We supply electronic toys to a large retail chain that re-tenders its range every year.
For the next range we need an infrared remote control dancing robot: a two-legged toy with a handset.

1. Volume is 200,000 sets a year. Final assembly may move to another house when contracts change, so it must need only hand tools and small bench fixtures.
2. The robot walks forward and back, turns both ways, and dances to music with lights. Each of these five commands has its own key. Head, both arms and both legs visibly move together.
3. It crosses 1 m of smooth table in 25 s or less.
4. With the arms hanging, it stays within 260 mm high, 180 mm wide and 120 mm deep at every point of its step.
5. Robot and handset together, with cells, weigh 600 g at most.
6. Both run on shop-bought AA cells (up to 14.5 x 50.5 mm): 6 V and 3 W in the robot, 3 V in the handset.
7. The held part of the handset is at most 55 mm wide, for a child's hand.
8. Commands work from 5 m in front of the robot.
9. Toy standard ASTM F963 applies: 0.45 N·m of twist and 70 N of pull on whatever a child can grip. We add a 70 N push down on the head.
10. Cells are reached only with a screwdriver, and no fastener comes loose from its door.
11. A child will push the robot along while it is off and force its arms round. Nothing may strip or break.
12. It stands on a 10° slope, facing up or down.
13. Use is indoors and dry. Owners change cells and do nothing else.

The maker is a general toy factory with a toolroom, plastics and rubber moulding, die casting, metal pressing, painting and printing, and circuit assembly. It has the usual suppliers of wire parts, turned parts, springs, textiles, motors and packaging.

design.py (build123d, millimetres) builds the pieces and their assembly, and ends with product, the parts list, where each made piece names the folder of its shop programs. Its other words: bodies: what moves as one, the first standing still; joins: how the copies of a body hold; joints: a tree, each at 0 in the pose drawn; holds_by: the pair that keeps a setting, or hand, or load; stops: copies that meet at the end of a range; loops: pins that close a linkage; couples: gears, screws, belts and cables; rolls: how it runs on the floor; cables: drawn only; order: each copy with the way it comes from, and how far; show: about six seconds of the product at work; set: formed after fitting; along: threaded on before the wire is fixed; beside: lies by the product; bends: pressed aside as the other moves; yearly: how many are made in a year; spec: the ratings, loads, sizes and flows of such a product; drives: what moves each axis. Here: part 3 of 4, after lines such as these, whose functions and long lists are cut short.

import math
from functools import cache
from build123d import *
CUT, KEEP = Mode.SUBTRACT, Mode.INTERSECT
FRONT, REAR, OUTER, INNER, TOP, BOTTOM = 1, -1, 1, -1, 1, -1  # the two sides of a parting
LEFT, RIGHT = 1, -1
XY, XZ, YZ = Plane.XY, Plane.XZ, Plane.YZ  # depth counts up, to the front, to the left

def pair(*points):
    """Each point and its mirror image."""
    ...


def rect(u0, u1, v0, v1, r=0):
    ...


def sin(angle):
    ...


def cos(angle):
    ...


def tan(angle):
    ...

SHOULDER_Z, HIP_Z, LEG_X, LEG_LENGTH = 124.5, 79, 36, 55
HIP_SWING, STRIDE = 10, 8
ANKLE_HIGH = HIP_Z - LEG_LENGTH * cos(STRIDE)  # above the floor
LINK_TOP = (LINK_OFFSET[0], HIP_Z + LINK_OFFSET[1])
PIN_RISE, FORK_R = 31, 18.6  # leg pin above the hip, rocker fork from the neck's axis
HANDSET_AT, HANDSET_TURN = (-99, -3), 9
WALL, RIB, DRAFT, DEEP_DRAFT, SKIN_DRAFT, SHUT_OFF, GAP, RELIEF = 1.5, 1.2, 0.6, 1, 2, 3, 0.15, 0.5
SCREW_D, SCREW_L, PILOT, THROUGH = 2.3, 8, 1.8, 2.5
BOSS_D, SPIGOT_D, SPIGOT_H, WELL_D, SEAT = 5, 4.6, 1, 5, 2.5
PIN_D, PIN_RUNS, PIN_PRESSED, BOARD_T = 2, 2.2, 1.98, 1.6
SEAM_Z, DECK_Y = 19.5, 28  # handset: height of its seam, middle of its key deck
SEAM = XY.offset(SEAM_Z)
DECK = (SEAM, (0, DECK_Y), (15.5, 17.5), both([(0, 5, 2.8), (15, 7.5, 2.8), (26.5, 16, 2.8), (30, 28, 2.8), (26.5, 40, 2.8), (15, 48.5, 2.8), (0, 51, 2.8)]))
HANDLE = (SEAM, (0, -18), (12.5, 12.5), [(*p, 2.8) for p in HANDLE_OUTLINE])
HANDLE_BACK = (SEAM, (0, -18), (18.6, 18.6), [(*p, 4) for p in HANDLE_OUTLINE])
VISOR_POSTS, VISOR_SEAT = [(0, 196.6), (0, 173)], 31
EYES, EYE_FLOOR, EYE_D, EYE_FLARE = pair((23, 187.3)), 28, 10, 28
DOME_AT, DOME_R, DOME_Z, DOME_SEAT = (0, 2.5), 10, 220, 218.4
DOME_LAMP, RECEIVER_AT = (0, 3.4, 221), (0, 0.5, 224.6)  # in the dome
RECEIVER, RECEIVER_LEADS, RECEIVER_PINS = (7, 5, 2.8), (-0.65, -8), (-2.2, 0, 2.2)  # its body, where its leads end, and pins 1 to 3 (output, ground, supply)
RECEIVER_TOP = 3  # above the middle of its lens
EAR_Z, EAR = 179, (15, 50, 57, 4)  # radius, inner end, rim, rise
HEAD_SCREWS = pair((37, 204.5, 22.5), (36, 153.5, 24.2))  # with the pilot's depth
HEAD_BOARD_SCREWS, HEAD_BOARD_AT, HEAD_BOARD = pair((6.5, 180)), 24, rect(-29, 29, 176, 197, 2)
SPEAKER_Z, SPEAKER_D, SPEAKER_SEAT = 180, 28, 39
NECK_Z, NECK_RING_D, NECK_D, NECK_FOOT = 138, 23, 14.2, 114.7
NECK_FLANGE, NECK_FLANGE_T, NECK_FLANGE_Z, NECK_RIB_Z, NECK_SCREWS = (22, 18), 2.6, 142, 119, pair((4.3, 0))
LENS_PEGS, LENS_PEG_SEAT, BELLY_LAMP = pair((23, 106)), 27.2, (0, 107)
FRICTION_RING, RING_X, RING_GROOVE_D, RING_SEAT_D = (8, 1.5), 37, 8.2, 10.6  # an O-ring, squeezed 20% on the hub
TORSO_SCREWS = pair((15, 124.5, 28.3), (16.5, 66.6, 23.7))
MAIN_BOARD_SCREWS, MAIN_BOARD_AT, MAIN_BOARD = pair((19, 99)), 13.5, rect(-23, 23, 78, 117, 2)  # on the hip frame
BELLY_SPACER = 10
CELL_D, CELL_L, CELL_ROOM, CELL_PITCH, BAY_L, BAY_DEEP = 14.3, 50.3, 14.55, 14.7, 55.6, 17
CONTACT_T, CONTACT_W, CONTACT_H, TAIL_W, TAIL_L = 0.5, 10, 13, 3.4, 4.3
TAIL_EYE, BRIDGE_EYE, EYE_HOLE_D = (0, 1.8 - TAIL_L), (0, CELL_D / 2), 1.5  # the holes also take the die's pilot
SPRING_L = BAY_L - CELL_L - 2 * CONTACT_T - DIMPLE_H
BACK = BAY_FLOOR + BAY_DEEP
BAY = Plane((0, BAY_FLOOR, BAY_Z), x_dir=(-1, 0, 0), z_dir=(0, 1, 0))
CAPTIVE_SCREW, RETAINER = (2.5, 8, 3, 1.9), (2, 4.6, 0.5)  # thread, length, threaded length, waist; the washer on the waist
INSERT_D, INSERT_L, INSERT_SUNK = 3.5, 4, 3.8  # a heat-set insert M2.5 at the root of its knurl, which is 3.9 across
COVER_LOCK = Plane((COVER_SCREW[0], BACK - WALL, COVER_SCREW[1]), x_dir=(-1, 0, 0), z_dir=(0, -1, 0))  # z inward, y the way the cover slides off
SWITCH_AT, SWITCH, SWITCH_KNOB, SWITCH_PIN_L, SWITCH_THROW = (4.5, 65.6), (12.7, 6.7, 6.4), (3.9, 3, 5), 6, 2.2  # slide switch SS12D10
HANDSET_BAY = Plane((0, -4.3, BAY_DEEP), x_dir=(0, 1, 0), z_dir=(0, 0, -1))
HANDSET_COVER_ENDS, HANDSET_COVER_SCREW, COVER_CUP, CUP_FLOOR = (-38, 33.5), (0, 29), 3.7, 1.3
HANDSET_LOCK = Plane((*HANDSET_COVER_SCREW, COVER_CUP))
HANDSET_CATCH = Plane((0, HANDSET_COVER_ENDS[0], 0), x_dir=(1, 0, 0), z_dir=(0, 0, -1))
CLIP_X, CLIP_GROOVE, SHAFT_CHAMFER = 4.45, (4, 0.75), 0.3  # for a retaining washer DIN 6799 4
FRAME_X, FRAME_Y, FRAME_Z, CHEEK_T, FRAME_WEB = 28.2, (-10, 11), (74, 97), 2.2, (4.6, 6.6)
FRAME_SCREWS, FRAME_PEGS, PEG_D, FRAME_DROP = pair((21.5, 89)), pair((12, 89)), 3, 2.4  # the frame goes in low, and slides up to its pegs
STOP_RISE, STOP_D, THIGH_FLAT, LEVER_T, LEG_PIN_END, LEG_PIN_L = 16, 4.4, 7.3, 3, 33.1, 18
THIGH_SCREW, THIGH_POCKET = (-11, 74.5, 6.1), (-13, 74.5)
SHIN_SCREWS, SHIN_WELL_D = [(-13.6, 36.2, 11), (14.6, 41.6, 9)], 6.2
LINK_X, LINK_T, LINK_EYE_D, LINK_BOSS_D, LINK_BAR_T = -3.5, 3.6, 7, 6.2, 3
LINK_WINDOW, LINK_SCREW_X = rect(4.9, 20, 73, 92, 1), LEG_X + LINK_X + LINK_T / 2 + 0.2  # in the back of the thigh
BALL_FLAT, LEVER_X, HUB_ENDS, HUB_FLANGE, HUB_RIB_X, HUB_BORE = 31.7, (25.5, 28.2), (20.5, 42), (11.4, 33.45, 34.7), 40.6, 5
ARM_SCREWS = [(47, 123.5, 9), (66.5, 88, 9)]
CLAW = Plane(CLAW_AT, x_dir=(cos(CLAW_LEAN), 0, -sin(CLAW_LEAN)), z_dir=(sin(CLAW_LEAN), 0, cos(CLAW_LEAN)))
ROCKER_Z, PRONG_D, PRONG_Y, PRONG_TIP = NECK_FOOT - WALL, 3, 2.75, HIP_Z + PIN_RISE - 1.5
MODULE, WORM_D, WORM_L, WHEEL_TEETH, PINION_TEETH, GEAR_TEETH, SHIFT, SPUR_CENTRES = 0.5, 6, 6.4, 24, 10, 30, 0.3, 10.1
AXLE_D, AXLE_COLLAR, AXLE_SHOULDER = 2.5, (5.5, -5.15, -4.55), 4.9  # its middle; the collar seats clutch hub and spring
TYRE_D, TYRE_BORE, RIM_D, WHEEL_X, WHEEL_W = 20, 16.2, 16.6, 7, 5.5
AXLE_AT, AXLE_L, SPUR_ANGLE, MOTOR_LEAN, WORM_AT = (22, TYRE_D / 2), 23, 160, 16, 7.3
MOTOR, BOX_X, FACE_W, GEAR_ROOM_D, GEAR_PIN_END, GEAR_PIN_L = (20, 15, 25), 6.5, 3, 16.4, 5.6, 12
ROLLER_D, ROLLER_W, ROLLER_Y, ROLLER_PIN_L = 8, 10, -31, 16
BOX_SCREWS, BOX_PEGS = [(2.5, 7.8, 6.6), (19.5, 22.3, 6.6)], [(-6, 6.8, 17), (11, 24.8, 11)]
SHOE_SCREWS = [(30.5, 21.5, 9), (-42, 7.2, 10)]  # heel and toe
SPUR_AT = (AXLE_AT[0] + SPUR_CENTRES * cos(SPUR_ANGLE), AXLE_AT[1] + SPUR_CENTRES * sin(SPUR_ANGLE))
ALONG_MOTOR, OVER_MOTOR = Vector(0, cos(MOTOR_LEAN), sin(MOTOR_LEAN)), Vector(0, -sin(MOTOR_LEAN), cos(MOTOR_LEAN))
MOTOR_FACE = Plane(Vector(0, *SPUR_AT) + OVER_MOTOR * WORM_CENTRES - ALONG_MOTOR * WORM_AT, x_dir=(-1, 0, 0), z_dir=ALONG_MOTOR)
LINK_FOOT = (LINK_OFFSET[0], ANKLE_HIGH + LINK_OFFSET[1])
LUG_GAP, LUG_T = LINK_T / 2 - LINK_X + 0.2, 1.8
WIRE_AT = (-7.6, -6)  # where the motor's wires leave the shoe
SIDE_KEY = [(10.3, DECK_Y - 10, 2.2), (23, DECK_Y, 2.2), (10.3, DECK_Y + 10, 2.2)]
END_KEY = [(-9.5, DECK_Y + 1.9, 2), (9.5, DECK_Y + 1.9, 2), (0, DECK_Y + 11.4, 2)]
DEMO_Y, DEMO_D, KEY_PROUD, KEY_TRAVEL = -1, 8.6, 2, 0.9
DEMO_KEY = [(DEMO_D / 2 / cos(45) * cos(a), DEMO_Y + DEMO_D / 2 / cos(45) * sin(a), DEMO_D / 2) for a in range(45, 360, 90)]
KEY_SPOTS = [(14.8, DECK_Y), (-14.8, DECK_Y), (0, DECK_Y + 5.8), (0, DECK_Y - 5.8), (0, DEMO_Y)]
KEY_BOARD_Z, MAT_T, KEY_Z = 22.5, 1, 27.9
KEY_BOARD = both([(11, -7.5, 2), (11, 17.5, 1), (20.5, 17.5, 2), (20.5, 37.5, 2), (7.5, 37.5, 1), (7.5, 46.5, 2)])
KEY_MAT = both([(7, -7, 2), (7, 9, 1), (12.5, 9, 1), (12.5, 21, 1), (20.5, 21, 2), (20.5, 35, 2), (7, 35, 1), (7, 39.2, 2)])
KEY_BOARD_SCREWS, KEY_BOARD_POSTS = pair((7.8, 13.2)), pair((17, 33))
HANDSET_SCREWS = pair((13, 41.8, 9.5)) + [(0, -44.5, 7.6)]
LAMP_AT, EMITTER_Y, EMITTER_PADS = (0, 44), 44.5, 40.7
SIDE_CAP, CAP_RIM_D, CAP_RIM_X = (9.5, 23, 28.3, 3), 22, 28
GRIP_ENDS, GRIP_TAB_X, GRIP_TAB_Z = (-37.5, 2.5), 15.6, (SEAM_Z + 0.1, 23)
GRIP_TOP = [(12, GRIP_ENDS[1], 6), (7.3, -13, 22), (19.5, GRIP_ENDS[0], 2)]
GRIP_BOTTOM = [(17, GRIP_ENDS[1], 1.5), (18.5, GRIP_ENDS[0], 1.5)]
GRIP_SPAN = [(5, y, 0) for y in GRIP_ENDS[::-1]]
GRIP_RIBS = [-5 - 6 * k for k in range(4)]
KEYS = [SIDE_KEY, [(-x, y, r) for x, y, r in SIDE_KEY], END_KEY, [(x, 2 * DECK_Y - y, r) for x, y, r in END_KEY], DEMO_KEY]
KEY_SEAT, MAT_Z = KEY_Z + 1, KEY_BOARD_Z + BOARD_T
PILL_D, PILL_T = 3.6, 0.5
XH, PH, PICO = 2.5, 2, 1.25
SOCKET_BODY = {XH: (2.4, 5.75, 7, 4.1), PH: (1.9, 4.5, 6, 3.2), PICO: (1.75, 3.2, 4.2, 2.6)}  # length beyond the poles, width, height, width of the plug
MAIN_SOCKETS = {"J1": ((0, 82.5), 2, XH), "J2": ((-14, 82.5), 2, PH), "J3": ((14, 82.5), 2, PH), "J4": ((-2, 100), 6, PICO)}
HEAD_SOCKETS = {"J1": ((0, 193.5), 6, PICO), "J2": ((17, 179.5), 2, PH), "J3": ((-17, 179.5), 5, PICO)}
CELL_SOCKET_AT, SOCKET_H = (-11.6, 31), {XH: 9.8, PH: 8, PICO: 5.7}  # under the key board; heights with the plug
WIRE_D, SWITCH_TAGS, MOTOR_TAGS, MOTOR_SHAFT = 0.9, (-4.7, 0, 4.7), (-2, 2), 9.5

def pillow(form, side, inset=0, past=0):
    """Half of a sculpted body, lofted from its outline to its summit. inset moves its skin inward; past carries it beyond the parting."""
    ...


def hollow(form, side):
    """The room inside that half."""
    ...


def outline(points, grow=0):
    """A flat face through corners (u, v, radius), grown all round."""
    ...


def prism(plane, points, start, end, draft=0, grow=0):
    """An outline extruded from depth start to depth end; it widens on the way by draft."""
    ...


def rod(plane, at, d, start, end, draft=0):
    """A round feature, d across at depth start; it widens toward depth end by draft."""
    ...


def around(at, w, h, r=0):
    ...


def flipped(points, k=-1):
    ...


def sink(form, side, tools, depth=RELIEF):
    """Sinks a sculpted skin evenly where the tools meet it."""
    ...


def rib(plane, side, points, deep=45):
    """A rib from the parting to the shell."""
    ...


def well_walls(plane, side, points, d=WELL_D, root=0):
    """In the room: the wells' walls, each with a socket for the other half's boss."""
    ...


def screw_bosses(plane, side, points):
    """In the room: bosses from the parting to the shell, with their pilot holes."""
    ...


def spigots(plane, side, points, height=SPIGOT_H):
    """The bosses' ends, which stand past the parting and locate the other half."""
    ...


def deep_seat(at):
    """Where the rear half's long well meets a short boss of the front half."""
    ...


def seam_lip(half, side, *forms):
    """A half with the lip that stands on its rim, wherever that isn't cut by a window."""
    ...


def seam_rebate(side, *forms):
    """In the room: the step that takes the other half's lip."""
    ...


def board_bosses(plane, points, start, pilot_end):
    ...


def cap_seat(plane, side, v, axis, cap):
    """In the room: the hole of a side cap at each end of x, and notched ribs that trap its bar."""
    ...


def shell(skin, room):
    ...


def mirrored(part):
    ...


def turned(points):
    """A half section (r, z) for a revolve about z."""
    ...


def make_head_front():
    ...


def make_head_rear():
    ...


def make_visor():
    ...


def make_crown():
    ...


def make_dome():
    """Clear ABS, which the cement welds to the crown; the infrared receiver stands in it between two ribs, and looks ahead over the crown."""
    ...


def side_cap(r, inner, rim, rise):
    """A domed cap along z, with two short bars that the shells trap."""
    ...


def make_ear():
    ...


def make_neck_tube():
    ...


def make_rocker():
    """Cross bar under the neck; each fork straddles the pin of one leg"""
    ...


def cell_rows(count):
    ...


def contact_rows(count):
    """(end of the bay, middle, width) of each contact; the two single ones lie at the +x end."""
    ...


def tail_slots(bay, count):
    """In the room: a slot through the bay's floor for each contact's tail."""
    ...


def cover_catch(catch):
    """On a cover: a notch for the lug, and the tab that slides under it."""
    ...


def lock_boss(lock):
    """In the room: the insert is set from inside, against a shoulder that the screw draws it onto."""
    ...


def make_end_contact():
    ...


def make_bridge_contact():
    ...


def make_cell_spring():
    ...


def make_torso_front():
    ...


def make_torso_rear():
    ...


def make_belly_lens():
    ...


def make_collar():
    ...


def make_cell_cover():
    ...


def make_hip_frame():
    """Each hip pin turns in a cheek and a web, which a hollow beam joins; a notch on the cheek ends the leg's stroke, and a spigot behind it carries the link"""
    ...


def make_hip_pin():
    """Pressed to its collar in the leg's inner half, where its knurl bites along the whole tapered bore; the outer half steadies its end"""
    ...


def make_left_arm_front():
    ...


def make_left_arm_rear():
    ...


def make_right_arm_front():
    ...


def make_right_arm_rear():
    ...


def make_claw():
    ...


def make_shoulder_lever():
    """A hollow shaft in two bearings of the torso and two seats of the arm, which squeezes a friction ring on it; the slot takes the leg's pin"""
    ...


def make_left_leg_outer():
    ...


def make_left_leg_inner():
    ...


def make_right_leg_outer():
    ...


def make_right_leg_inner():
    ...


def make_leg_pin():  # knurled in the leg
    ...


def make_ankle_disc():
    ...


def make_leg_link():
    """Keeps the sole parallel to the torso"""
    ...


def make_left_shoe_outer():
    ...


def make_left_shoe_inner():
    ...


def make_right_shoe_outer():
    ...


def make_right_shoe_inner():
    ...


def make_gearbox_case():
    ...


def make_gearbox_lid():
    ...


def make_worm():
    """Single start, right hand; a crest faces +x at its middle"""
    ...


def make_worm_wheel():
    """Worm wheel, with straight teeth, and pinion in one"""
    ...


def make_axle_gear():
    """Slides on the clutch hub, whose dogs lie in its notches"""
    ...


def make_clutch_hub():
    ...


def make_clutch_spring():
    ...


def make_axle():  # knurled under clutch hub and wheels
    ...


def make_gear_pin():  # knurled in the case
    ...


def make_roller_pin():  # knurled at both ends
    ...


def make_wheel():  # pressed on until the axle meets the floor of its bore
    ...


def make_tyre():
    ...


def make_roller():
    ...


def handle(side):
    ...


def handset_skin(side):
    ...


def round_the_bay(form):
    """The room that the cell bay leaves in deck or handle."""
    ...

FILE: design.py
@cache
def handset_room(side):
    with BuildPart() as room:
        add([hollow(form, side) if side == TOP else round_the_bay(form) for form in (DECK, handle(side))])
        if side == TOP:
            add([prism(XY, key, KEY_SEAT, 45, DRAFT, 1.2) for key in KEYS], mode=CUT)  # guides of the keys
            add([prism(XY, key, 45, KEY_SEAT - 1, DRAFT, 0.08) for key in KEYS] + [rod(XY, LAMP_AT, 3.2, 25, 45)])
            board_bosses(XY, KEY_BOARD_SCREWS, MAT_Z, KEY_BOARD_Z + 8.6)
            screw_bosses(SEAM, side, HANDSET_SCREWS)
        else:
            (tail, head), (x, y) = HANDSET_COVER_ENDS, HANDSET_COVER_SCREW
            tail_slots(HANDSET_BAY, 2)
            add(prism(XY, rect(-CELL_PITCH - WALL, CELL_PITCH + WALL, tail - 1.3, head + 3, 5), 2 * WALL, -1), mode=CUT)
            add(prism(XY, rect(x - 5.6, x + 5.6, y - 7, y + 7, 3), COVER_CUP + 2, 0, DRAFT), mode=CUT)
            lock_boss(HANDSET_LOCK)
            add(prism(HANDSET_CATCH, rect(-3.6, 3.6, -4.6, 0.1), 0.1 - WALL, -BAY_DEEP - WALL - 0.5, DRAFT))
            add([rod(XY, p, 3, SEAM_Z + 0.5, 0, DRAFT) for p in KEY_BOARD_POSTS], mode=CUT)
            well_walls(SEAM, side, HANDSET_SCREWS)
        for x, y in pair((GRIP_TAB_X + RIB / 2, GRIP_ENDS[0] - 2.5), (GRIP_TAB_X + RIB / 2, GRIP_ENDS[1] + 2.5)):  # ribs that trap the grips' tongues
            notch = prism(XY, around((x, y), RIB + 0.3, 3), SEAM_Z - 1, GRIP_TAB_Z[1] + 0.1, -DRAFT)
            stand = rib(SEAM, side, around((x + math.copysign(2.4, x), y), 9.4, RIB), 20)
            add(stand - notch if side == TOP else stand, mode=CUT)
        cap_seat(SEAM, side, DECK_Y, (DECK_Y, SEAM_Z), SIDE_CAP)
        add([grip_window(side, k, 2 * GAP, draft=-DRAFT) for k in (LEFT, RIGHT)])
        add(rod(XZ, (0, SEAM_Z), 5.2, -EMITTER_Y, -60))
        if side == BOTTOM:
            seam_rebate(side, DECK, HANDLE)
    return room.part


def make_handset_top():
    with BuildPart() as piece:
        seam_lip(shell(handset_skin(TOP), handset_room(TOP)), TOP, DECK, HANDLE)
        spigots(SEAM, TOP, HANDSET_SCREWS)
    return piece.part


def make_handset_bottom():
    with BuildPart() as piece:
        add(shell(handset_skin(BOTTOM), handset_room(BOTTOM)))
        add([rod(XY, p, 2.8, SEAM_Z - 0.5, KEY_BOARD_Z, -DRAFT) for p in KEY_BOARD_POSTS])
    return piece.part


def make_handset_cover():
    tail, head = HANDSET_COVER_ENDS
    with BuildPart() as cover:
        extrude(outline(rect(0.2 - CELL_PITCH, CELL_PITCH - 0.2, tail + 0.15, head, 3.4)), WALL)
        add(rod(XY, HANDSET_COVER_SCREW, 8, WALL, COVER_CUP, -DRAFT))
        add([rod(XY, HANDSET_COVER_SCREW, 5.4, COVER_CUP - CUP_FLOOR, 0, DRAFT), rod(XY, HANDSET_COVER_SCREW, 2.7, 0, 9)], mode=CUT)
        add([prism(HANDSET_BAY, around((u, 0), RIB, CELL_PITCH + 6), BAY_DEEP - WALL, CELL_ROOM) for u in (-15, 15)])  # hold the cells down
        cover_catch(HANDSET_CATCH)
    return cover.part


def grip_window(side, k=1, grow=0, points=None, draft=0):
    """What lies outside a grip's inner edge, on that side of the seam; its two ends lean for draft, and under the seam all its edges lean."""
    corners = [(40, GRIP_ENDS[1], 0), *(points or (GRIP_TOP if side == TOP else GRIP_BOTTOM)), (40, GRIP_ENDS[0], 0)]
    corners = [(k * x, y + (y in GRIP_ENDS) * math.copysign(tan(SHUT_OFF), y) * (20 - x), r) for x, y, r in corners]
    if side == BOTTOM:
        return prism(SEAM, corners, 0.8, -SEAM_Z, -SHUT_OFF, grow + 0.8 * tan(SHUT_OFF))
    return prism(SEAM, corners, -0.8, 25, draft, grow)


@cache
def grip_body(side):
    """That half of the handle, with the grip's ribs."""
    with BuildPart() as body:
        add(pillow(handle(side), side))
        grooves = [[(y + w - 0.35 * z, SEAM_Z + z) for w, z in ((-0.6, -8), (0.6, -8), (0.6, 13), (-0.6, 13))] for y in GRIP_RIBS]
        sink(handle(side), side, [prism(YZ, points, 12, 30) for points in grooves])
    return body.part


def grip_tongues(start=GRIP_TAB_X):
    return [prism(YZ, rect(*sorted((y - way, y + way * 4)), *GRIP_TAB_Z), GRIP_TAB_X + RIB, start, SHUT_OFF) for y, way in zip(GRIP_ENDS, (-1, 1))]


def grip_stems():  # from the wall to the tongues
    return [prism(YZ, around((y, SEAM_Z + 1.8), 2 * WALL, 3.2), wall, GRIP_TAB_X + 0.1, -DRAFT) & grip_window(TOP, points=GRIP_SPAN) for y, wall in zip(GRIP_ENDS, (22, 19.8))]


@cache
def grip_room():
    return pillow(HANDLE, TOP, WALL) + pillow(HANDLE_BACK, BOTTOM, WALL)


@cache
def make_right_grip():
    with BuildPart() as grip:
        add([grip_body(side) & grip_window(side) for side in (TOP, BOTTOM)])
        add(grip_room(), mode=CUT)
        add(grip_stems() + grip_tongues())
    return grip.part


def make_left_grip():
    return mirrored(make_right_grip())


def make_side_cap():
    return side_cap(*SIDE_CAP)


def key(points, plunger, form):
    """A hollow key whose top follows the shell, on a flange that keeps it in."""
    with BuildPart() as cap:
        add(prism(XY, points, KEY_Z, 42, -DRAFT))
        add(pillow(form, TOP, -KEY_PROUD), mode=KEEP)
        if points is not DEMO_KEY:
            sink(form, TOP, [prism(XY, points, KEY_SEAT, 45, grow=-1.7)], 0.4 - KEY_PROUD)
        extrude(XY.offset(KEY_Z) * outline(points, 0.8), KEY_SEAT - KEY_Z)
        add(prism(XY, points, KEY_Z - 1, 42, -DRAFT, -1.4) & pillow(form, TOP, 0.1), mode=CUT)
        add(rod(XY, plunger, 2.2, KEY_Z, 42, DRAFT) & pillow(form, TOP, -0.6))
    return cap.part


def make_turn_key():
    return key(SIDE_KEY, KEY_SPOTS[0], DECK)


def make_walk_key():
    return key(END_KEY, KEY_SPOTS[2], DECK)


def make_demo_key():
    return key(DEMO_KEY, KEY_SPOTS[4], HANDLE)


def make_key_mat():
    """Five domes that spring back; a carbon pill sits under the post of each"""
    with BuildPart() as mat:
        extrude(XY.offset(MAT_Z) * outline(KEY_MAT), MAT_T)
        dome = Solid.revolve(turned([(0, MAT_Z), (4.8, MAT_Z), (4.8, MAT_Z + MAT_T), (3.2, KEY_Z - 1), (3.2, KEY_Z), (0, KEY_Z)]), 360, Axis.Z)
        room = Solid.revolve(turned([(0, MAT_Z), (4.3, MAT_Z), (4.1, MAT_Z + 0.8), (2.7, KEY_Z - 1.4), (2, KEY_Z - 1.4), (1.9, MAT_Z + KEY_TRAVEL + PILL_T), (0, MAT_Z + KEY_TRAVEL + PILL_T)]), 360, Axis.Z)
        add([Pos(p) * dome for p in KEY_SPOTS])
        add([Pos(p) * room for p in KEY_SPOTS] + [rod(XY, p, BOSS_D + 0.1, MAT_Z, KEY_Z) for p in KEY_BOARD_SCREWS], mode=CUT)
    return mat.part


# ================================================================ boards
def board(points, holes):
    with BuildPart() as bare:
        with BuildSketch():
            add(outline(points))
            with Locations(*holes):
                Circle(THROUGH / 2, mode=CUT)
        extrude(amount=BOARD_T)
    return bare.part


def make_main_board():
    return board(MAIN_BOARD, MAIN_BOARD_SCREWS)


def make_head_board():
    return board(HEAD_BOARD, HEAD_BOARD_SCREWS)

def make_key_board():
    return board(KEY_BOARD, KEY_BOARD_SCREWS)


# ================================================================ bought parts
def round_part(*points):
    with BuildPart() as part:
        revolve(turned(points))
    return part.part


def pan_screw(d, length, head_d, head_h, tip_d, tip_l):
    with BuildPart() as screw:
        add(round_part((0, -length), (tip_d / 2, -length), (d / 2, tip_l - length), (d / 2, 0), (head_d / 2, 0), (head_d / 2, head_h, 0.75), (0, head_h)))
        with Locations((0, 0, head_h)):
            Box(2.4, 0.5, 2, mode=CUT)
            Box(0.5, 2.4, 2, mode=CUT)
    return screw.part


def tapping_screw():
    return pan_screw(SCREW_D, SCREW_L, 4.4, 1.9, 0.5, 1.84)


def washer_head_screw():
    with BuildPart() as screw:
        add([tapping_screw(), rod(XY, (0, 0), 6, 0, 0.6)])
    return screw.part


def captive_screw():
    d, length, thread, waist = CAPTIVE_SCREW
    with BuildPart() as screw:
        add(pan_screw(d, length, 5, 2.1, 1.9, 0.3))
        add(rod(XY, (0, 0), d + 1, 0, thread - length) - rod(XY, (0, 0), waist, 0, -length), mode=CUT)
    return screw.part


def ring(bore, outside, thickness):
    return round_part((bore / 2, 0), (outside / 2, 0), (outside / 2, thickness), (bore / 2, thickness))


def heat_set_insert():
    return round_part((1.25, -INSERT_L), (INSERT_D / 2, -INSERT_L), (INSERT_D / 2, 0), (1.25, 0))


def o_ring(bore, cord):
    with BuildPart() as part:
        Torus((bore + cord) / 2, cord / 2)
    return part.part


def e_clip():
    return ring(CLIP_GROOVE[0], 9, 0.7) - prism(XY, [(0, -1.67), (6, -2.3), (6, 2.3), (0, 1.67)], -1, 1)


def aa_cell():
    r, top = CELL_D / 2, CELL_L - 1.2
    return round_part((0, 0), (r, 0, 0.5), (r, top, 0.5), (2.55, top), (2.55, CELL_L), (0, CELL_L))


def led(d, spacer=0):
    """A lamp, on a spacer sleeve if it has one; its two leads are left out"""
    r, top = d / 2, spacer + {3: 5.3, 5: 8.6}[d]
    return round_part((0, 0), (r + 0.4, 0), (r + 0.4, spacer + 1), (r, spacer + 1), (r, top, r - 0.1), (0, top))


def emitter():
    """Along z; its leads are bent up toward +y, to the board."""
    back = EMITTER_PADS - EMITTER_Y
    return led(5) + [prism(YZ, [(-0.25, 0), (-0.25, back - 0.25), (KEY_BOARD_Z - SEAM_Z, back - 0.25), (KEY_BOARD_Z - SEAM_Z, back + 0.25), (0.25, back + 0.25), (0.25, 0)], x - 0.25, x + 0.25) for x in (-1.27, 1.27)]


def receiver():
    """Vishay Minicast, upright with its lens to the front; its three leads point down."""
    (high, wide, thick), (y, z) = RECEIVER, RECEIVER_LEADS
    with BuildPart() as part:
        add([prism(XZ, rect(-wide / 2, wide / 2, RECEIVER_TOP - high, RECEIVER_TOP), 0, thick), XZ.offset(thick) * Solid.make_sphere(2)])
        add([prism(XY, around((x, y), 0.5, 0.4), 0, z) for x in RECEIVER_PINS])
    return part.part


def speaker():
    r = SPEAKER_D / 2
    return round_part((0, 1.2), (5, 1.6), (r - 1.5, 0.4), (r - 1.5, 0), (r, 0), (r, 2.5), (8, 3.6), (7, 3.6), (7, 6), (0, 6))


def socket(poles, pitch):
    """A header and its keyed plug as one piece"""
    ends, wide, high, plug = SOCKET_BODY[pitch]
    long = poles * pitch + ends
    with BuildPart() as part:
        add([prism(XY, around((0, 0), long, wide), 0, high), prism(XY, around((0, 0), long - 0.1, plug), high, SOCKET_H[pitch])])
    return part.part


def switch_body():
    w, h, deep = SWITCH
    with BuildPart() as body:
        add([prism(XY, around((0, 0), w, h), -deep, 0)] + [prism(XY, around((x, 0), 0.8, 1.3), -deep - SWITCH_PIN_L, -deep) for x in SWITCH_TAGS])
        add(prism(XY, around((0, 0), SWITCH_KNOB[0] + SWITCH_THROW, SWITCH_KNOB[1] + 0.1), -2, 0), mode=CUT)
    return body.part


def switch_slider():
    return prism(XY, around((SWITCH_THROW / 2, 0), *SWITCH_KNOB[:2]), -2, SWITCH_KNOB[2])


def motor_can():
    wide, high, long = MOTOR
    with BuildPart() as can:
        with BuildSketch():
            Circle(wide / 2)
            Rectangle(wide, high, mode=KEEP)
        extrude(amount=-long)
        add([rod(XY, (0, 0), 6, 0, 1.6), rod(XY, (0, 0), 10, -long, -long - 2)] + [prism(XY, around((wide / 2 + 0.5, v), 2.4, 0.4), 0.8 - long, 2.2 - long) for v in MOTOR_TAGS])
        add(rod(XY, (0, 0), PIN_D + 0.04, 2, -long - 1), mode=CUT)
    return can.part


def motor_shaft():
    return round_part((0, -MOTOR[2]), (PIN_D / 2, -MOTOR[2]), (PIN_D / 2, MOTOR_SHAFT - 0.2), (PIN_D / 2 - 0.2, MOTOR_SHAFT), (0, MOTOR_SHAFT))


# ================================================================ places
def on(plane, at, depth, way=1):
    """On a plane's point at that depth, with z along the plane's normal or against it."""
    return Plane(plane.from_local_coords((at[0], at[1], depth)), plane.x_dir * way, plane.z_dir * way).location


def seats(plane, side, points):
    """The screws of a shell on that side."""
    return [on(plane, p, side * SEAT, side) for p in points]


def deep_seats(points):
    """The screws at the ends of long wells."""
    return [on(deep_seat(p), p, -SEAT, -1) for p in points]


def plugs(board, sockets):
    return {name: (board * on(XY, at, BOARD_T), poles, pitch) for name, (at, poles, pitch) in sockets.items()}


def swung(z, angle, x=0, y=0):
    return Pos(x, y, z) * Rot(angle, 0, 0)


def contacts(bay, rows):
    return [bay.location * Plane((end * BAY_L / 2, v, 0), (0, -end, 0), (-end, 0, 0)).location for end, v, _ in rows]


def in_rows(bay, count, start):
    """Along each cell, from start in front of its minus contact; the cells lie head to tail."""
    return [bay.location * Plane(((-1) ** k * (CONTACT_T + start - BAY_L / 2), v, CELL_D / 2), (0, 1, 0), ((-1) ** k, 0, 0)).location for k, v in enumerate(cell_rows(count))]


def spot(place, *point):
    return [round(v, 3) for v in (place * Pos(point)).position]


def way(place, *vector):
    return [round(v, 4) for v in ((place * Pos(vector)).position - place.position).normalized()]


def neck_angle(hip):
    return -math.degrees(math.asin(PIN_RISE * tan(hip) / FORK_R))


def lever_angle(hip):
    return -math.degrees(math.atan2(PIN_RISE * sin(hip), SHOULDER_Z - HIP_Z - PIN_RISE * cos(hip)))


SIDES, HERE = (RIGHT, LEFT), Location()
HEAD_AT = Rot(0, 0, neck_angle(STRIDE))
HANDSET = Pos(HANDSET_AT) * Rot(0, 0, HANDSET_TURN)
LEG = {k: swung(HIP_Z, k * STRIDE, k * LEG_X) * Pos(0, 0, -HIP_Z) for k in SIDES}
FOOT = {k: Pos(k * LEG_X, k * LEG_LENGTH * sin(STRIDE)) for k in SIDES}
FACING = {RIGHT: Rot(0, 0, 180), LEFT: HERE}  # turns a left piece to the right side
LEVER = {k: swung(SHOULDER_Z, lever_angle(k * STRIDE)) * FACING[k] for k in SIDES}
MOTOR_AT = {k: FOOT[k] * MOTOR_FACE.location * FACING[k] for k in SIDES}
MAIN_BOARD_PLACE, HEAD_BOARD_PLACE = on(XZ, (0, 0), MAIN_BOARD_AT), HEAD_AT * on(XZ, (0, 0), HEAD_BOARD_AT, -1)
MAIN_PLUGS, HEAD_PLUGS = plugs(MAIN_BOARD_PLACE, MAIN_SOCKETS), plugs(HEAD_BOARD_PLACE, HEAD_SOCKETS)
CELL_PLUG = (HANDSET * on(XY, CELL_SOCKET_AT, KEY_BOARD_Z, -1) * Rot(0, 0, 180), 2, PICO)
DOME_PLACE = HEAD_AT * Pos(DOME_AT)
LOCKS = [(COVER_LOCK, WALL), (Plane(HANDSET * HANDSET_LOCK.location), CUP_FLOOR)]  # with the cover's thickness under the screw
SWITCH_PLACE, SPEAKER_PLACE = on(XZ, SWITCH_AT, 2 * WALL - BACK, -1), HEAD_AT * on(XZ, (0, SPEAKER_Z), -SPEAKER_SEAT)
ROUND_DECK = [HANDSET, HANDSET * Pos(0, 2 * DECK_Y) * Rot(0, 0, 180)]
BAYS = [(BAY, 4), (Plane(HANDSET * HANDSET_BAY.location), 2)]
END_CONTACTS = [place for bay, count in BAYS for place in contacts(bay, contact_rows(count)[:2])]

if __name__ == "__main__":
    screw, wide_screw, cover_screw = tapping_screw(), washer_head_screw(), captive_screw()
    ear, claw, lever, disc, link = make_ear(), make_claw(), make_shoulder_lever(), make_ankle_disc(), make_leg_link()
    case, lid, worm, worm_wheel, axle_gear = make_gearbox_case(), make_gearbox_lid(), make_worm(), make_worm_wheel(), make_axle_gear()
    axle, wheel, tyre, roller, can, shaft = make_axle(), make_wheel(), make_tyre(), make_roller(), motor_can(), motor_shaft()
    end_contact, bridge_contact, spring, cell, insert = make_end_contact(), make_bridge_contact(), make_cell_spring(), aa_cell(), heat_set_insert()
    cap, turn_key, walk_key, lamp, clip, washer = make_side_cap(), make_turn_key(), make_walk_key(), led(5), e_clip(), ring(*RETAINER)
    small_socket, wide_socket, leg_pin, gear_pin, roller_pin = socket(2, PH), socket(6, PICO), make_leg_pin(), make_gear_pin(), make_roller_pin()
    friction_ring, pill = o_ring(*FRICTION_RING), rod(XY, (0, 0), PILL_D, 0, PILL_T)
    hip_pin, clutch_hub, clutch_spring = make_hip_pin(), make_clutch_hub(), make_clutch_spring()
    assembly = Compound(children=[
        Location() * make_torso_rear(),  # Torso rear-1
        Location() * make_torso_front(),  # Torso front-1
        Location() * make_belly_lens(),  # Belly lens-1
        Location() * make_collar(),  # Collar-1
        Location() * make_cell_cover(),  # Cell cover-1
        *[place * screw for place in deep_seats(TORSO_SCREWS)],  # Torso screw
        MAIN_BOARD_PLACE * make_main_board(),  # Main board-1
        *[MAIN_BOARD_PLACE * on(XY, p, BOARD_T) * screw for p in MAIN_BOARD_SCREWS],  # Main board screw
        MAIN_BOARD_PLACE * on(XY, BELLY_LAMP, BOARD_T) * led(5, BELLY_SPACER),  # Belly lamp-1
        SWITCH_PLACE * switch_body(),  # Power switch-1
        SWITCH_PLACE * switch_slider(),  # Power switch slider-1
        Location() * make_hip_frame(),  # Hip frame-1
        *[on(XZ, p, WALL - FRAME_Y[1]) * screw for p in FRAME_SCREWS],  # Frame screw
        *[on(YZ, (0, HIP_Z), 0, k) * hip_pin for k in SIDES],  # Hip pin
        *[on(YZ, (0, HIP_Z), k * CLIP_X, -k) * Rot(0, 0, -90) * clip for k in SIDES],  # Hip clip
        *[on(YZ, LINK_TOP, k * LINK_SCREW_X, k) * wide_screw for k in SIDES],  # Link top screw

        HEAD_AT * make_head_front(),  # Head front-1
        HEAD_AT * make_head_rear(),  # Head rear-1
        HEAD_AT * make_visor(),  # Visor-1
        HEAD_AT * make_crown(),  # Crown-1
        DOME_PLACE * make_dome(),  # Dome-1
        *[HEAD_AT * on(YZ, (0, EAR_Z), 0, k) * ear for k in SIDES],  # Ear
        HEAD_AT * make_neck_tube(),  # Neck tube-1
        HEAD_AT * make_rocker(),  # Rocker-1
        *[HEAD_AT * on(XY, p, ROCKER_Z, -1) * screw for p in NECK_SCREWS],  # Rocker screw
        *[HEAD_AT * place * screw for place in deep_seats(HEAD_SCREWS)],  # Head screw
        *[HEAD_AT * on(XZ, p, VISOR_SEAT - WALL, -1) * screw for p in VISOR_POSTS],  # Visor screw
        HEAD_BOARD_PLACE * make_head_board(),  # Head board-1
        *[HEAD_BOARD_PLACE * on(XY, p, BOARD_T) * screw for p in HEAD_BOARD_SCREWS],  # Head board screw
        *[HEAD_AT * on(XZ, p, HEAD_BOARD_AT) * lamp for p in EYES],  # Eye lamp
        DOME_PLACE * Pos(RECEIVER_AT) * receiver(),  # Infrared receiver-1
        DOME_PLACE * Pos(DOME_LAMP) * led(3),  # Dome lamp-1
        SPEAKER_PLACE * speaker(),  # Speaker-1
        MAIN_PLUGS["J1"][0] * socket(2, XH),  # Supply socket-1
        *[place * small_socket for place, _, pitch in (*MAIN_PLUGS.values(), *HEAD_PLUGS.values()) if pitch == PH],  # Socket
        *[place * wide_socket for place, _, _ in (MAIN_PLUGS["J4"], HEAD_PLUGS["J1"])],  # Head lead socket
        HEAD_PLUGS["J3"][0] * socket(5, PICO),  # Dome socket-1

        Location() * make_right_arm_front(),  # Right arm front-1
        Location() * make_right_arm_rear(),  # Right arm rear-1
        Location() * make_left_arm_front(),  # Left arm front-1
        Location() * make_left_arm_rear(),  # Left arm rear-1
        *[place * screw for k in SIDES for place in seats(XZ, REAR, flipped(ARM_SCREWS, k))],  # Arm screw
        *[FACING[k] * CLAW.location * claw for k in SIDES],  # Claw
        *[LEVER[k] * lever for k in SIDES],  # Shoulder lever
        *[LEVER[k] * on(YZ, (0, 0), RING_X) * friction_ring for k in SIDES],  # Friction ring

        LEG[RIGHT] * make_right_leg_outer(),  # Right leg outer-1
        LEG[RIGHT] * make_right_leg_inner(),  # Right leg inner-1
        LEG[LEFT] * make_left_leg_outer(),  # Left leg outer-1
        LEG[LEFT] * make_left_leg_inner(),  # Left leg inner-1
        *[LEG[k] * place * screw for k in SIDES for place in seats(YZ, -k, SHIN_SCREWS) + seats(YZ, k, [THIGH_SCREW])],  # Leg screw
        *[LEG[k] * on(YZ, (0, HIP_Z + PIN_RISE), k * (LEG_PIN_END - LEG_PIN_L / 2 - LEG_X), k) * leg_pin for k in SIDES],  # Leg pin
        *[LEG[k] * FACING[side] * disc for k in SIDES for side in (k, -k)],  # Ankle disc
        *[swung(LINK_TOP[1], k * STRIDE, k * (LEG_X + LINK_X), LINK_TOP[0]) * link for k in SIDES],  # Leg link

        FOOT[RIGHT] * make_right_shoe_outer(),  # Right shoe outer-1
        FOOT[RIGHT] * make_right_shoe_inner(),  # Right shoe inner-1
        FOOT[LEFT] * make_left_shoe_outer(),  # Left shoe outer-1
        FOOT[LEFT] * make_left_shoe_inner(),  # Left shoe inner-1
        *[FOOT[k] * place * screw for k in SIDES for place in seats(YZ, -k, SHOE_SCREWS)],  # Shoe screw
        *[FOOT[k] * on(YZ, LINK_FOOT, -k * (LUG_GAP + LUG_T), -k) * screw for k in SIDES],  # Link screw
        *[FOOT[k] * case for k in SIDES],  # Gearbox case
        *[FOOT[k] * lid for k in SIDES],  # Gearbox lid
        *[FOOT[k] * place * screw for k in SIDES for place in seats(YZ, OUTER, BOX_SCREWS)],  # Gearbox screw
        *[MOTOR_AT[k] * can for k in SIDES],  # Motor
        *[MOTOR_AT[k] * shaft for k in SIDES],  # Motor shaft
        *[FOOT[k] * MOTOR_FACE.location * Pos(0, 0, WORM_AT) * Rot(0, 0, -90) * worm for k in SIDES],  # Worm
        *[FOOT[k] * on(YZ, SPUR_AT, 0) * worm_wheel for k in SIDES],  # Worm wheel
        *[FOOT[k] * on(YZ, SPUR_AT, GEAR_PIN_L / 2 - GEAR_PIN_END) * gear_pin for k in SIDES],  # Gear pin
        *[FOOT[k] * on(YZ, AXLE_AT, 0) * axle_gear for k in SIDES],  # Axle gear
        *[FOOT[k] * on(YZ, AXLE_AT, 0) * clutch_hub for k in SIDES],  # Clutch hub
        *[FOOT[k] * on(YZ, AXLE_AT, AXLE_COLLAR[2]) * clutch_spring for k in SIDES],  # Clutch spring
        *[FOOT[k] * on(YZ, AXLE_AT, 0) * axle for k in SIDES],  # Axle
        *[FOOT[k] * on(YZ, AXLE_AT, side * WHEEL_X, side) * wheel for k in SIDES for side in SIDES],  # Wheel
        *[FOOT[k] * on(YZ, AXLE_AT, side * WHEEL_X, side) * tyre for k in SIDES for side in SIDES],  # Tyre
        *[FOOT[k] * on(YZ, (ROLLER_Y, ROLLER_D / 2), 0) * roller for k in SIDES],  # Roller
        *[FOOT[k] * on(YZ, (ROLLER_Y, ROLLER_D / 2), 0) * roller_pin for k in SIDES],  # Roller pin

        *[place * end_contact for place in END_CONTACTS],  # End contact
        *[place * bridge_contact for bay, count in BAYS for place in contacts(bay, contact_rows(count)[2:])],  # Bridge contact
        *[place * spring for bay, count in BAYS for place in in_rows(bay, count, 0)],  # Cell spring
        *[place * cell for bay, count in BAYS for place in in_rows(bay, count, SPRING_L)],  # Cell
        *[on(lock, (0, 0), INSERT_SUNK, -1) * insert for lock, _ in LOCKS],  # Cover insert
        *[on(lock, (0, 0), -cover, -1) * cover_screw for lock, cover in LOCKS],  # Cover screw
        *[lock.location * washer for lock, _ in LOCKS],  # Retaining washer

        HANDSET * make_handset_top(),  # Handset top-1
        HANDSET * make_handset_bottom(),  # Handset bottom-1
        HANDSET * make_handset_cover(),  # Handset cover-1
        HANDSET * make_right_grip(),  # Right grip-1
        HANDSET * make_left_grip(),  # Left grip-1
        *[HANDSET * on(YZ, (DECK_Y, SEAM_Z), 0, k) * Rot(0, 0, 90) * cap for k in SIDES],  # Side cap
        *[place * turn_key for place in ROUND_DECK],  # Turn key
        *[place * walk_key for place in ROUND_DECK],  # Walk key
        HANDSET * make_demo_key(),  # Demo key-1
        HANDSET * make_key_mat(),  # Key mat-1
        *[HANDSET * on(XY, p, MAT_Z + KEY_TRAVEL) * pill for p in KEY_SPOTS],  # Contact pill
        HANDSET * Pos(0, 0, KEY_BOARD_Z) * make_key_board(),  # Key board-1
        *[HANDSET * on(XY, p, KEY_BOARD_Z, -1) * screw for p in KEY_BOARD_SCREWS],  # Key board screw
        CELL_PLUG[0] * socket(2, PICO),  # Cell socket-1
        HANDSET * on(XY, LAMP_AT, MAT_Z) * led(3, 3.8),  # Power lamp-1
        HANDSET * on(XZ, (0, SEAM_Z), -EMITTER_Y, -1) * emitter(),  # Infrared emitter-1
        *[HANDSET * place * screw for place in seats(SEAM, BOTTOM, HANDSET_SCREWS)],  # Handset screw
    ])


# ================================================================ the product
def copies(name, first, last=0):
    return [f"{name}-{n}" for n in range(first, (last or first) + 1)]


def made(material, finish, *names):
    return {name: {"folder": name.lower().replace(" ", "_"), "material": material, "finish": finish} for name in names}


def bought(what, *names, **more):
    return {name: {"bought": what, **more} for name in names}


def hinge(name, parent, child, at, axis=(1, 0, 0), **more):
    return {"name": name, "type": "hinge", "on": parent, "moves": child, "at": list(at), "axis": list(axis), **more}


def put(names, start=None, travel=30, **more):
    return {"put": [names] if isinstance(names, str) else names, **({"from": list(start), "travel": travel} if start else {}), **more}


def group(name, *steps):
    return {"group": name, "steps": list(steps)}


def wire(d, colour, *stops):
    """A lead through (body, point), ..."""
    points = [Vector(*p) for _, p in stops]
    runs = [(b - a).normalized() for a, b in zip(points, points[1:])]
    ways = [(a + b).normalized() for a, b in zip(runs[:1] + runs, runs + runs[-1:])]
    return {"d": d, "finish": f"{colour} plastic", "through": [[body, list(p), [round(v, 3) for v in w]] for (body, p), w in zip(stops, ways)]}


def into_plug(plug, pin, across=0, up=0):
    """The last points of a wire that comes from that side and turns into a pin of its plug."""
    place, poles, pitch = plug
    return [spot(place, ((poles + 1) / 2 - pin) * pitch + share * across, share * up, SOCKET_H[pitch] + rise) for share, rise in ((5.5, 6.4), (1.6, 4.5), (0, 0))]


def head_core(pin, colour):
    """One of the six wires that run round the main board's edge and up the neck, two by three."""
    a, b = (pin - 1) // 3 - 0.5, (pin - 1) % 3 - 1
    round_edge = [[13, -26.5 - a, 98 + b], [22.5 + a, -22 - a, 102.5 + b], [25 + a, -15, 104.4 + b], [21 + a, -10 + a, 104.4 + b], [9, -3.5 + a, 104.4 + b], [2 + a, b - 0.5, 106.5 + a]]
    return wire(WIRE_D, colour, *(("torso", p) for p in into_plug(MAIN_PLUGS["J4"], pin, 0.8, -0.7)[::-1] + round_edge),
                *(("head", spot(HEAD_AT, a, b, z)) for z in (112, 122, 150, 176)), *(("head", p) for p in into_plug(HEAD_PLUGS["J1"], pin, up=-1)))


def head_wire(colour, place, start, bend, plug, pin, up):
    return wire(WIRE_D, colour, *(("head", p) for p in (spot(place, *start), spot(place, *bend), *into_plug(HEAD_PLUGS[plug], pin, up=up))))


def cell_lead(pin, colour, tail):
    """From a contact of the handset to its plug, by a loop in the handle that lets the halves lie side by side."""
    k, lane = 2 * pin - 3, 11 + pin - 1.5
    loop = [(k * 4.5, 18.5, 19.5), (1 + k * 0.6, 8, 19.5), (1 + k * 0.6, -18, 19.5), (-5, -13.5 - lane, 19.5), (-lane, -18, 19.5), (-lane, 12, 19.5), (-5 - lane, 21, 19.7), (-9 - lane, 24.5, 16), (-8.5 - lane, 26.8, 12.3)]
    return wire(WIRE_D, colour, ("torso", tail), *(("torso", spot(HANDSET, *p)) for p in loop), *(("torso", p) for p in into_plug(CELL_PLUG, pin, -0.85, 0.5)))


def span(middle, swing):
    return [round(-swing - middle, 1), round(swing - middle, 1)]


def half(k):
    """Bodies, joints, drive, wires and assembly of the right or left side."""
    n, side, Side, out, inward = (1, "right", "Right", (-1, 0, 0), (1, 0, 0)) if k == RIGHT else (2, "left", "Left", (1, 0, 0), (-1, 0, 0))
    arm, leg, link, foot, rotor, gear, wheels, roller, hip = (f"{side} {name}" for name in ("arm", "leg", "link", "foot", "rotor", "worm wheel", "wheels", "roller", "hip"))
    one, two = lambda name: f"{name}-{n}", lambda name: copies(name, 2 * n - 1, 2 * n)
    arm_front, arm_rear, leg_outer, leg_inner, shoe_outer, shoe_inner = (f"{Side} {name}-1" for name in ("arm front", "arm rear", "leg outer", "leg inner", "shoe outer", "shoe inner"))
    leg_screws, stride, along, pin = copies("Leg screw", 3 * n - 2, 3 * n), span(k * STRIDE, HIP_SWING), list(ALONG_MOTOR), HIP_Z + PIN_RISE
    return {
        "bodies": {arm: [arm_front, arm_rear, *two("Arm screw"), one("Claw"), one("Shoulder lever"), one("Friction ring")],
                   leg: [leg_outer, leg_inner, *leg_screws, *map(one, ("Leg pin", "Hip pin", "Hip clip")), *two("Ankle disc")], link: [one("Leg link")],
                   foot: [shoe_outer, shoe_inner, *two("Gearbox screw"), *two("Shoe screw"), *map(one, ("Link screw", "Gearbox case", "Gearbox lid", "Motor", "Gear pin", "Roller pin"))],
                   rotor: [one("Motor shaft"), one("Worm")], gear: [one("Worm wheel")], roller: [one("Roller")],
                   wheels: [*map(one, ("Axle", "Axle gear", "Clutch hub", "Clutch spring")), *two("Wheel"), *two("Tyre")]},
        # Ring and tyres are stretched on; pins, axle and motor shaft grip by knurls that stand 0.05 proud and are drawn plain
        "joins": [[one("Friction ring"), one("Shoulder lever"), "press"], [one("Friction ring"), arm_front, "clamp"], [one("Friction ring"), arm_rear, "clamp"],
                  [one("Leg pin"), leg_inner, "press"], [one("Hip pin"), leg_inner, "press"], [one("Roller pin"), shoe_outer, "press"], [one("Roller pin"), shoe_inner, "press"],
                  *([disc, shell, "glue"] for disc, shell in zip(two("Ankle disc"), (leg_outer, leg_inner))), [one("Gear pin"), one("Gearbox case"), "press"], [one("Worm"), one("Motor shaft"), "press"],
                  *([piece, one("Axle"), "press"] for piece in (one("Clutch hub"), *two("Wheel"))), *([*both, "press"] for both in zip(two("Tyre"), two("Wheel")))],
        # A hip has no motor of its own: the running foot swings it, and the locked worms hold it through the tyres
        "joints": [hinge(hip, "torso", leg, (k * LEG_X, 0, HIP_Z), range=stride, holds_by="load"),
                   hinge(f"{side} ankle", leg, foot, spot(FOOT[k], 0, 0, ANKLE_HIGH), range=span(-k * STRIDE, HIP_SWING)),
                   hinge(f"{side} link", "torso", link, (k * (LEG_X + LINK_X), *LINK_TOP), range=stride),
                   hinge(f"{side} shoulder", "torso", arm, (k * BALL_FLAT, 0, SHOULDER_Z), range=span(lever_angle(k * STRIDE), 0.2 - lever_angle(HIP_SWING))),
                   hinge(wheels, foot, wheels, spot(FOOT[k], 0, *AXLE_AT)), hinge(gear, foot, gear, spot(FOOT[k], 0, *SPUR_AT)),
                   hinge(rotor, foot, rotor, spot(MOTOR_AT[k], 0, 0, 0), along), hinge(roller, foot, roller, spot(FOOT[k], 0, ROLLER_Y, ROLLER_D / 2))],
        "stops": [{"joint": hip, "at": end, "between": [leg_inner, "Hip frame-1"]} for end in stride],
        "loops": [{"between": [link, foot], "at": spot(FOOT[k], k * LINK_X, *LINK_FOOT), "axis": [1, 0, 0]},
                  {"between": [arm, leg], "type": "slot", "at": spot(LEG[k], k * (sum(LEVER_X) / 2 - LEG_X), 0, pin), "axis": [1, 0, 0], "along": way(LEVER[k], 0, 0, 1)},
                  {"between": [leg, "head"], "type": "slot", "at": spot(HEAD_AT, k * FORK_R, 0, HIP_Z + PIN_RISE / cos(STRIDE)),
                   "axis": way(LEG[k], k * FORK_R, 0, PIN_RISE), "along": way(LEG[k], -k * PIN_RISE, 0, FORK_R)}],
        "couples": [{"follows": gear, "drive": wheels, "ratio": -GEAR_TEETH / PINION_TEETH, "between": [one("Worm wheel"), one("Axle gear")]},
                    {"follows": rotor, "drive": gear, "ratio": WHEEL_TEETH, "between": [one("Worm"), one("Worm wheel")]}],
        "drives": [{"joint": wheels, "by": [one("Motor"), one("Motor shaft")], "rated": 0.025, "peak": 0.05, "speed": 660}],  # 1 mN m, and 2 at the current limit, x 72 x 35%
        "wheels": [[wheels, tyre] for tyre in two("Tyre")] + [[roller, one("Roller")]],
        "cables": [wire(WIRE_D, colour, (foot, spot(MOTOR_AT[k], MOTOR[0] / 2 + 1.7, tag, 1.5 - MOTOR[2])), (foot, spot(FOOT[k], -k * 12.5, -13 + pole, 17 - 1.5 * pole)),
                        (foot, spot(FOOT[k], k * (WIRE_AT[0] - 1), WIRE_AT[1] - 0.5 + pole / 2, 24.5)),
                        (foot, spot(FOOT[k], k * WIRE_AT[0], WIRE_AT[1] + pole / 2, 30)), (leg, spot(LEG[k], -k * 4.5, -8 + pole / 2, 46)),
                        *((leg, spot(LEG[k], -k * 2.5, WIRE_AT[1] + pole / 2, z)) for z in (68, 84)), ("torso", [k * 33, -11.5 + pole / 2, 94]),
                        ("torso", [k * 27.5, -16, 96 + pole / 2]), ("torso", [k * 24, -24, 92 + pole / 2]),
                        *(("torso", p) for p in into_plug(MAIN_PLUGS["J3" if k == LEFT else "J2"], (3 - pole) // 2, k * 0.7, 0.7)))
                   for colour, pole, tag in zip(("yellow", "blue"), (1, -1), MOTOR_TAGS if k == RIGHT else MOTOR_TAGS[::-1])],
        "order": [group(f"{side} motor", put([one("Motor"), one("Motor shaft")]), put(one("Worm"), along, 10)),
                  group(f"{side} axle", put(one("Clutch hub")), *(put(one(name), (-1, 0, 0), 20) for name in ("Axle gear", "Clutch spring", "Axle"))),
                  group(f"{side} gearbox", put(one("Gearbox case")), put(one("Gear pin"), (1, 0, 0), 15), put(one("Worm wheel"), (1, 0, 0), 15), put(f"@{side} axle", (1, 0, 0), 25),
                        put(f"@{side} motor", (1, 0, 0), 25), put(one("Gearbox lid"), (1, 0, 0), 20), put(two("Gearbox screw"), (1, 0, 0), 15),
                        *(put(piece, (x, 0, 0), 10) for name in ("Wheel", "Tyre") for piece, x in zip(two(name), SIDES))),
                  group(foot, put(shoe_outer), put(f"@{side} gearbox", inward), put(one("Roller pin"), inward, 20), put(one("Roller"), inward, 20), put(one("Leg link"), inward, 10),
                        put(shoe_inner, inward), put([*two("Shoe screw"), one("Link screw")], inward)),
                  group(leg, put(leg_inner), put(one("Leg pin"), inward, 10), put(one("Hip pin"), out, 40), put(f"@{foot}", out, 50), put(leg_outer, out, 30),
                        put(leg_screws[2], out, 20), put(leg_screws[:2], inward), put(two("Ankle disc")[0], out, 8), put(two("Ankle disc")[1], inward, 8)),
                  group(f"{side} shoulder", put(one("Shoulder lever")), put(one("Friction ring"), out, 10)),
                  group(arm, put(arm_front), put([one("Claw"), f"@{side} shoulder"], (0, 1, 0), 20), put(arm_rear, (0, 1, 0), 20), put(two("Arm screw"), (0, 1, 0), 25))],
        "on hips": [put(f"@{leg}", out, 35), put(one("Hip clip"), (0, 0, 1), 30), put(one("Link top screw"), out, 30)],
        # An arm's slot goes over the leg's pin, and the arm then swings back into its half bearings
        "on shoulders": [put(f"@{arm}", path=[spot(Rot(lever_angle(k * STRIDE) + ARM_TILT[k], 0, 0), 0, 0, 6), [0, -60, 0]],
                             turn={"at": spot(LEG[k], 0, 0, pin), "axis": [1, 0, 0], "angle": ARM_TILT[k]})]}


def of_halves(word):
    return [item for side in HALVES for item in side[word]]


def key_joint(name, place):
    return {"name": name, "type": "slide", "on": "torso", "moves": name, "at": spot(HANDSET, *place, KEY_Z), "axis": [0, 0, -1], "range": [0, KEY_TRAVEL]}


ARM_TILT = {RIGHT: 17, LEFT: 32}
HALVES = [half(k) for k in SIDES]
KEY_BODIES = {"right key": "Turn key-1", "left key": "Turn key-2", "forward key": "Walk key-1", "back key": "Walk key-2", "demo key": "Demo key-1"}
MAIN_BOARD_SOCKETS = ["Supply socket-1", *copies("Socket", 1, 2), "Head lead socket-1"]
HEAD_BOARD_SOCKETS = ["Socket-3", "Head lead socket-2", "Dome socket-1"]
SPRING_SEATS = ["Bridge contact-1", "Bridge contact-2", "Bridge contact-3", "End contact-2", "Bridge contact-4", "End contact-4"]
UP, DOWN, BEHIND, AHEAD = (0, 0, 1), (0, 0, -1), (0, 1, 0), (0, -1, 0)
NAPE, FACE = way(HEAD_AT, *BEHIND), way(HEAD_AT, *AHEAD)
TAILS = [spot(place, *TAIL_EYE, CONTACT_T / 2) for place in END_CONTACTS]
SWITCH_PINS = [spot(SWITCH_PLACE, x, 0, -SWITCH[2] - SWITCH_PIN_L) for x in SWITCH_TAGS]
MOTOR_NAME = "brushed DC motor 130, 6 V 8000 rpm 1 mN m, with knurled shaft and 100 nF suppression capacitor"
SWITCH_NAME = "slide switch SS12D10, 125 V 2 A"
STEP, BLUE = 2 * STRIDE, "translucent #0b45b8 plastic"

product = {
    "name": "Infrared remote control dancing robot, a toy",
    "yearly": 200000,
    "pieces": {
        **made("ABS", "white plastic", "Head front", "Head rear", "Torso front", "Torso rear", "Cell cover", "Right arm front", "Right arm rear", "Left arm front", "Left arm rear",
               "Right leg outer", "Right leg inner", "Left leg outer", "Left leg inner", "Handset top", "Handset bottom", "Handset cover", "Turn key", "Walk key", "Demo key",
               "Hip frame", "Gearbox case", "Gearbox lid"),

        **made("ABS", "black plastic", "Crown", "Ear", "Collar", "Neck tube", "Claw", "Ankle disc", "Right shoe outer", "Right shoe inner", "Left shoe outer", "Left shoe inner",
               "Wheel", "Right grip", "Left grip", "Side cap"),
        **made("PS", BLUE, "Visor"), **made("ABS", BLUE, "Dome"),
        "Belly lens": {"folder": "belly_lens", "material": "PS", "finish": BLUE, "set": True},
        **made("acetal (POM)", "white plastic", "Rocker", "Shoulder lever", "Leg link", "Worm", "Axle gear", "Roller"),
        **made("PA6", "white plastic", "Worm wheel", "Clutch hub"),
        **made("TPE", "black rubber", "Tyre"),
        **made("silicone", "grey rubber", "Key mat"),
        **made("cold-heading steel C10C", "nickel", "Leg pin", "Gear pin", "Axle", "Roller pin"), **made("bolt steel 23MnB4", "nickel", "Hip pin"),
        **made("steel DC01", "nickel", "End contact", "Bridge contact"),
        **made("spring steel", "nickel", "Cell spring", "Clutch spring"),
        **made("FR4", "green", "Main board", "Head board", "Key board"),
        **bought("TAPPING 2.3x8", *(f"{name} screw" for name in ("Torso", "Main board", "Frame", "Rocker", "Head", "Visor", "Head board", "Arm", "Leg", "Shoe", "Link",
                                                                "Gearbox", "Key board", "Handset"))),
        **bought("washer head tapping screw 2.3 x 8", "Link top screw", finish="zinc steel", material="steel", grams=0.45,
                 threads=[{"male": True, "d": SCREW_D, "pitch": -1, "from": [0, 0, 0], "to": [0, 0, -SCREW_L]}]),
        **bought("captive pan head screw M2.5 x 8, with waisted shank", "Cover screw", finish="zinc steel", material="steel", grams=0.45,
                 threads=[{"male": True, "d": CAPTIVE_SCREW[0], "pitch": 0.45, "from": [0, 0, CAPTIVE_SCREW[2] - CAPTIVE_SCREW[1]], "to": [0, 0, -CAPTIVE_SCREW[1]]}]),
        **bought("nylon retaining washer for M2.5, 2 x 4.6 x 0.5", "Retaining washer", finish="white plastic", material="PA6", grams=0.01, flexible=True),
        **bought(f"INSERT M2.5x{INSERT_L}", "Cover insert"), **bought(f"DIN6799 {CLIP_GROOVE[0]}", "Hip clip"),
        **bought("CELL AA", "Cell", grams=23), **bought("ORING {}x{}".format(*FRICTION_RING), "Friction ring", material="rubber NBR"),
        **bought("carbon contact pill 3.6 x 0.5, under 100 ohm", "Contact pill", finish="black rubber", material="silicone", grams=0.01),
        **bought(MOTOR_NAME, "Motor", finish="zinc steel", material="steel", grams=16),
        **bought(MOTOR_NAME, "Motor shaft", finish="steel", material="steel", grams=0.8),
        **bought(SWITCH_NAME, "Power switch", finish="nickel", material="steel", grams=1.3),
        **bought(SWITCH_NAME, "Power switch slider", finish="black plastic", material="PA6", grams=0.1),
        **bought("speaker 28 mm, 8 ohm 0.5 W", "Speaker", finish="black plastic", material="steel", grams=5),
        **bought("blue LED lamp 5 mm, 3 V 20 mA", "Eye lamp", finish="clear", material="epoxy", grams=0.3),
        **bought("blue LED lamp 5 mm on a spacer, 3 V 20 mA", "Belly lamp", finish="clear", material="epoxy", grams=0.45),
        **bought("blue LED lamp 3 mm, 3 V 20 mA", "Dome lamp", finish="clear", material="epoxy", grams=0.15),
        **bought("red LED lamp 3 mm on a spacer, 2 V 20 mA", "Power lamp", finish="red plastic", material="epoxy", grams=0.2),
        **bought("infrared LED 5 mm, 940 nm 100 mA", "Infrared emitter", finish="clear", material="epoxy", grams=0.3),
        **bought("infrared receiver TSOP38238, 38 kHz", "Infrared receiver", finish="black plastic", material="epoxy", grams=0.5),
        **bought("JST XH connector, 2 poles, 3 A", "Supply socket", finish="white plastic", material="PA6", grams=0.45),
        **bought("JST PH connector, 2 poles, 2 A", "Socket", finish="white plastic", material="PA6", grams=0.25),
        **bought("Molex PicoBlade connector, 6 poles, 1 A", "Head lead socket", finish="white plastic", material="PA6", grams=0.2),
        **bought("Molex PicoBlade connector, 5 poles, 1 A", "Dome socket", finish="white plastic", material="PA6", grams=0.17),
        **bought("Molex PicoBlade connector, 2 poles, surface mount, 1 A", "Cell socket", finish="white plastic", material="PA6", grams=0.1)},
    "bodies": {
        "torso": ["Torso rear-1"],
        "head": ["Head front-1", "Head rear-1", "Visor-1", "Crown-1", "Dome-1", *copies("Ear", 1, 2), "Neck tube-1", "Rocker-1", *copies("Rocker screw", 1, 2), *copies("Head screw", 1, 4),
                 *copies("Visor screw", 1, 2), "Head board-1", *copies("Head board screw", 1, 2), *copies("Eye lamp", 1, 2), "Infrared receiver-1", "Dome lamp-1", "Speaker-1",
                 *HEAD_BOARD_SOCKETS],
        **HALVES[0]["bodies"], **HALVES[1]["bodies"], "switch": ["Power switch slider-1"], **{name: [key] for name, key in KEY_BODIES.items()}},
    "joins": [
        *of_halves("joins"), ["Belly lens-1", "Torso front-1", "stake"],
        ["Speaker-1", "Head rear-1", "glue"], ["Dome-1", "Crown-1", "glue"], ["Dome lamp-1", "Dome-1", "glue"], ["Infrared receiver-1", "Dome-1", "glue"], ["Power switch-1", "Torso rear-1", "glue"],
        *([part, "Main board-1", "solder"] for part in ("Belly lamp-1", *MAIN_BOARD_SOCKETS)),
        *([part, "Head board-1", "solder"] for part in (*copies("Eye lamp", 1, 2), *HEAD_BOARD_SOCKETS)),
        *([part, "Key board-1", "solder"] for part in ("Power lamp-1", "Infrared emitter-1", "Cell socket-1")),
        # The contacts are barbed; the inserts are pressed in hot, and melt their knurl into the hole
        *([part, "Torso rear-1", "press"] for part in (*copies("End contact", 1, 2), *copies("Bridge contact", 1, 3), "Cover insert-1")),
        *([part, "Handset bottom-1", "press"] for part in (*copies("End contact", 3, 4), "Bridge contact-4", "Cover insert-2")),
        *([pill, "Key mat-1", "glue"] for pill in copies("Contact pill", 1, 5)),  # bonded as the silicone cures
        *([spring, seat, "solder"] for spring, seat in zip(copies("Cell spring", 1, 6), SPRING_SEATS))],
    "joints": [
        *of_halves("joints"), hinge("neck", "torso", "head", (0, 0, NECK_Z), UP, range=span(neck_angle(STRIDE), 0.3 - neck_angle(HIP_SWING))),
        {"name": "switch", "type": "slide", "on": "torso", "moves": "switch", "at": spot(SWITCH_PLACE, 0, 0, 0), "axis": [1, 0, 0], "range": [0, SWITCH_THROW],
         "holds_by": ["Power switch-1", "Power switch slider-1"]},
        *map(key_joint, KEY_BODIES, KEY_SPOTS)],
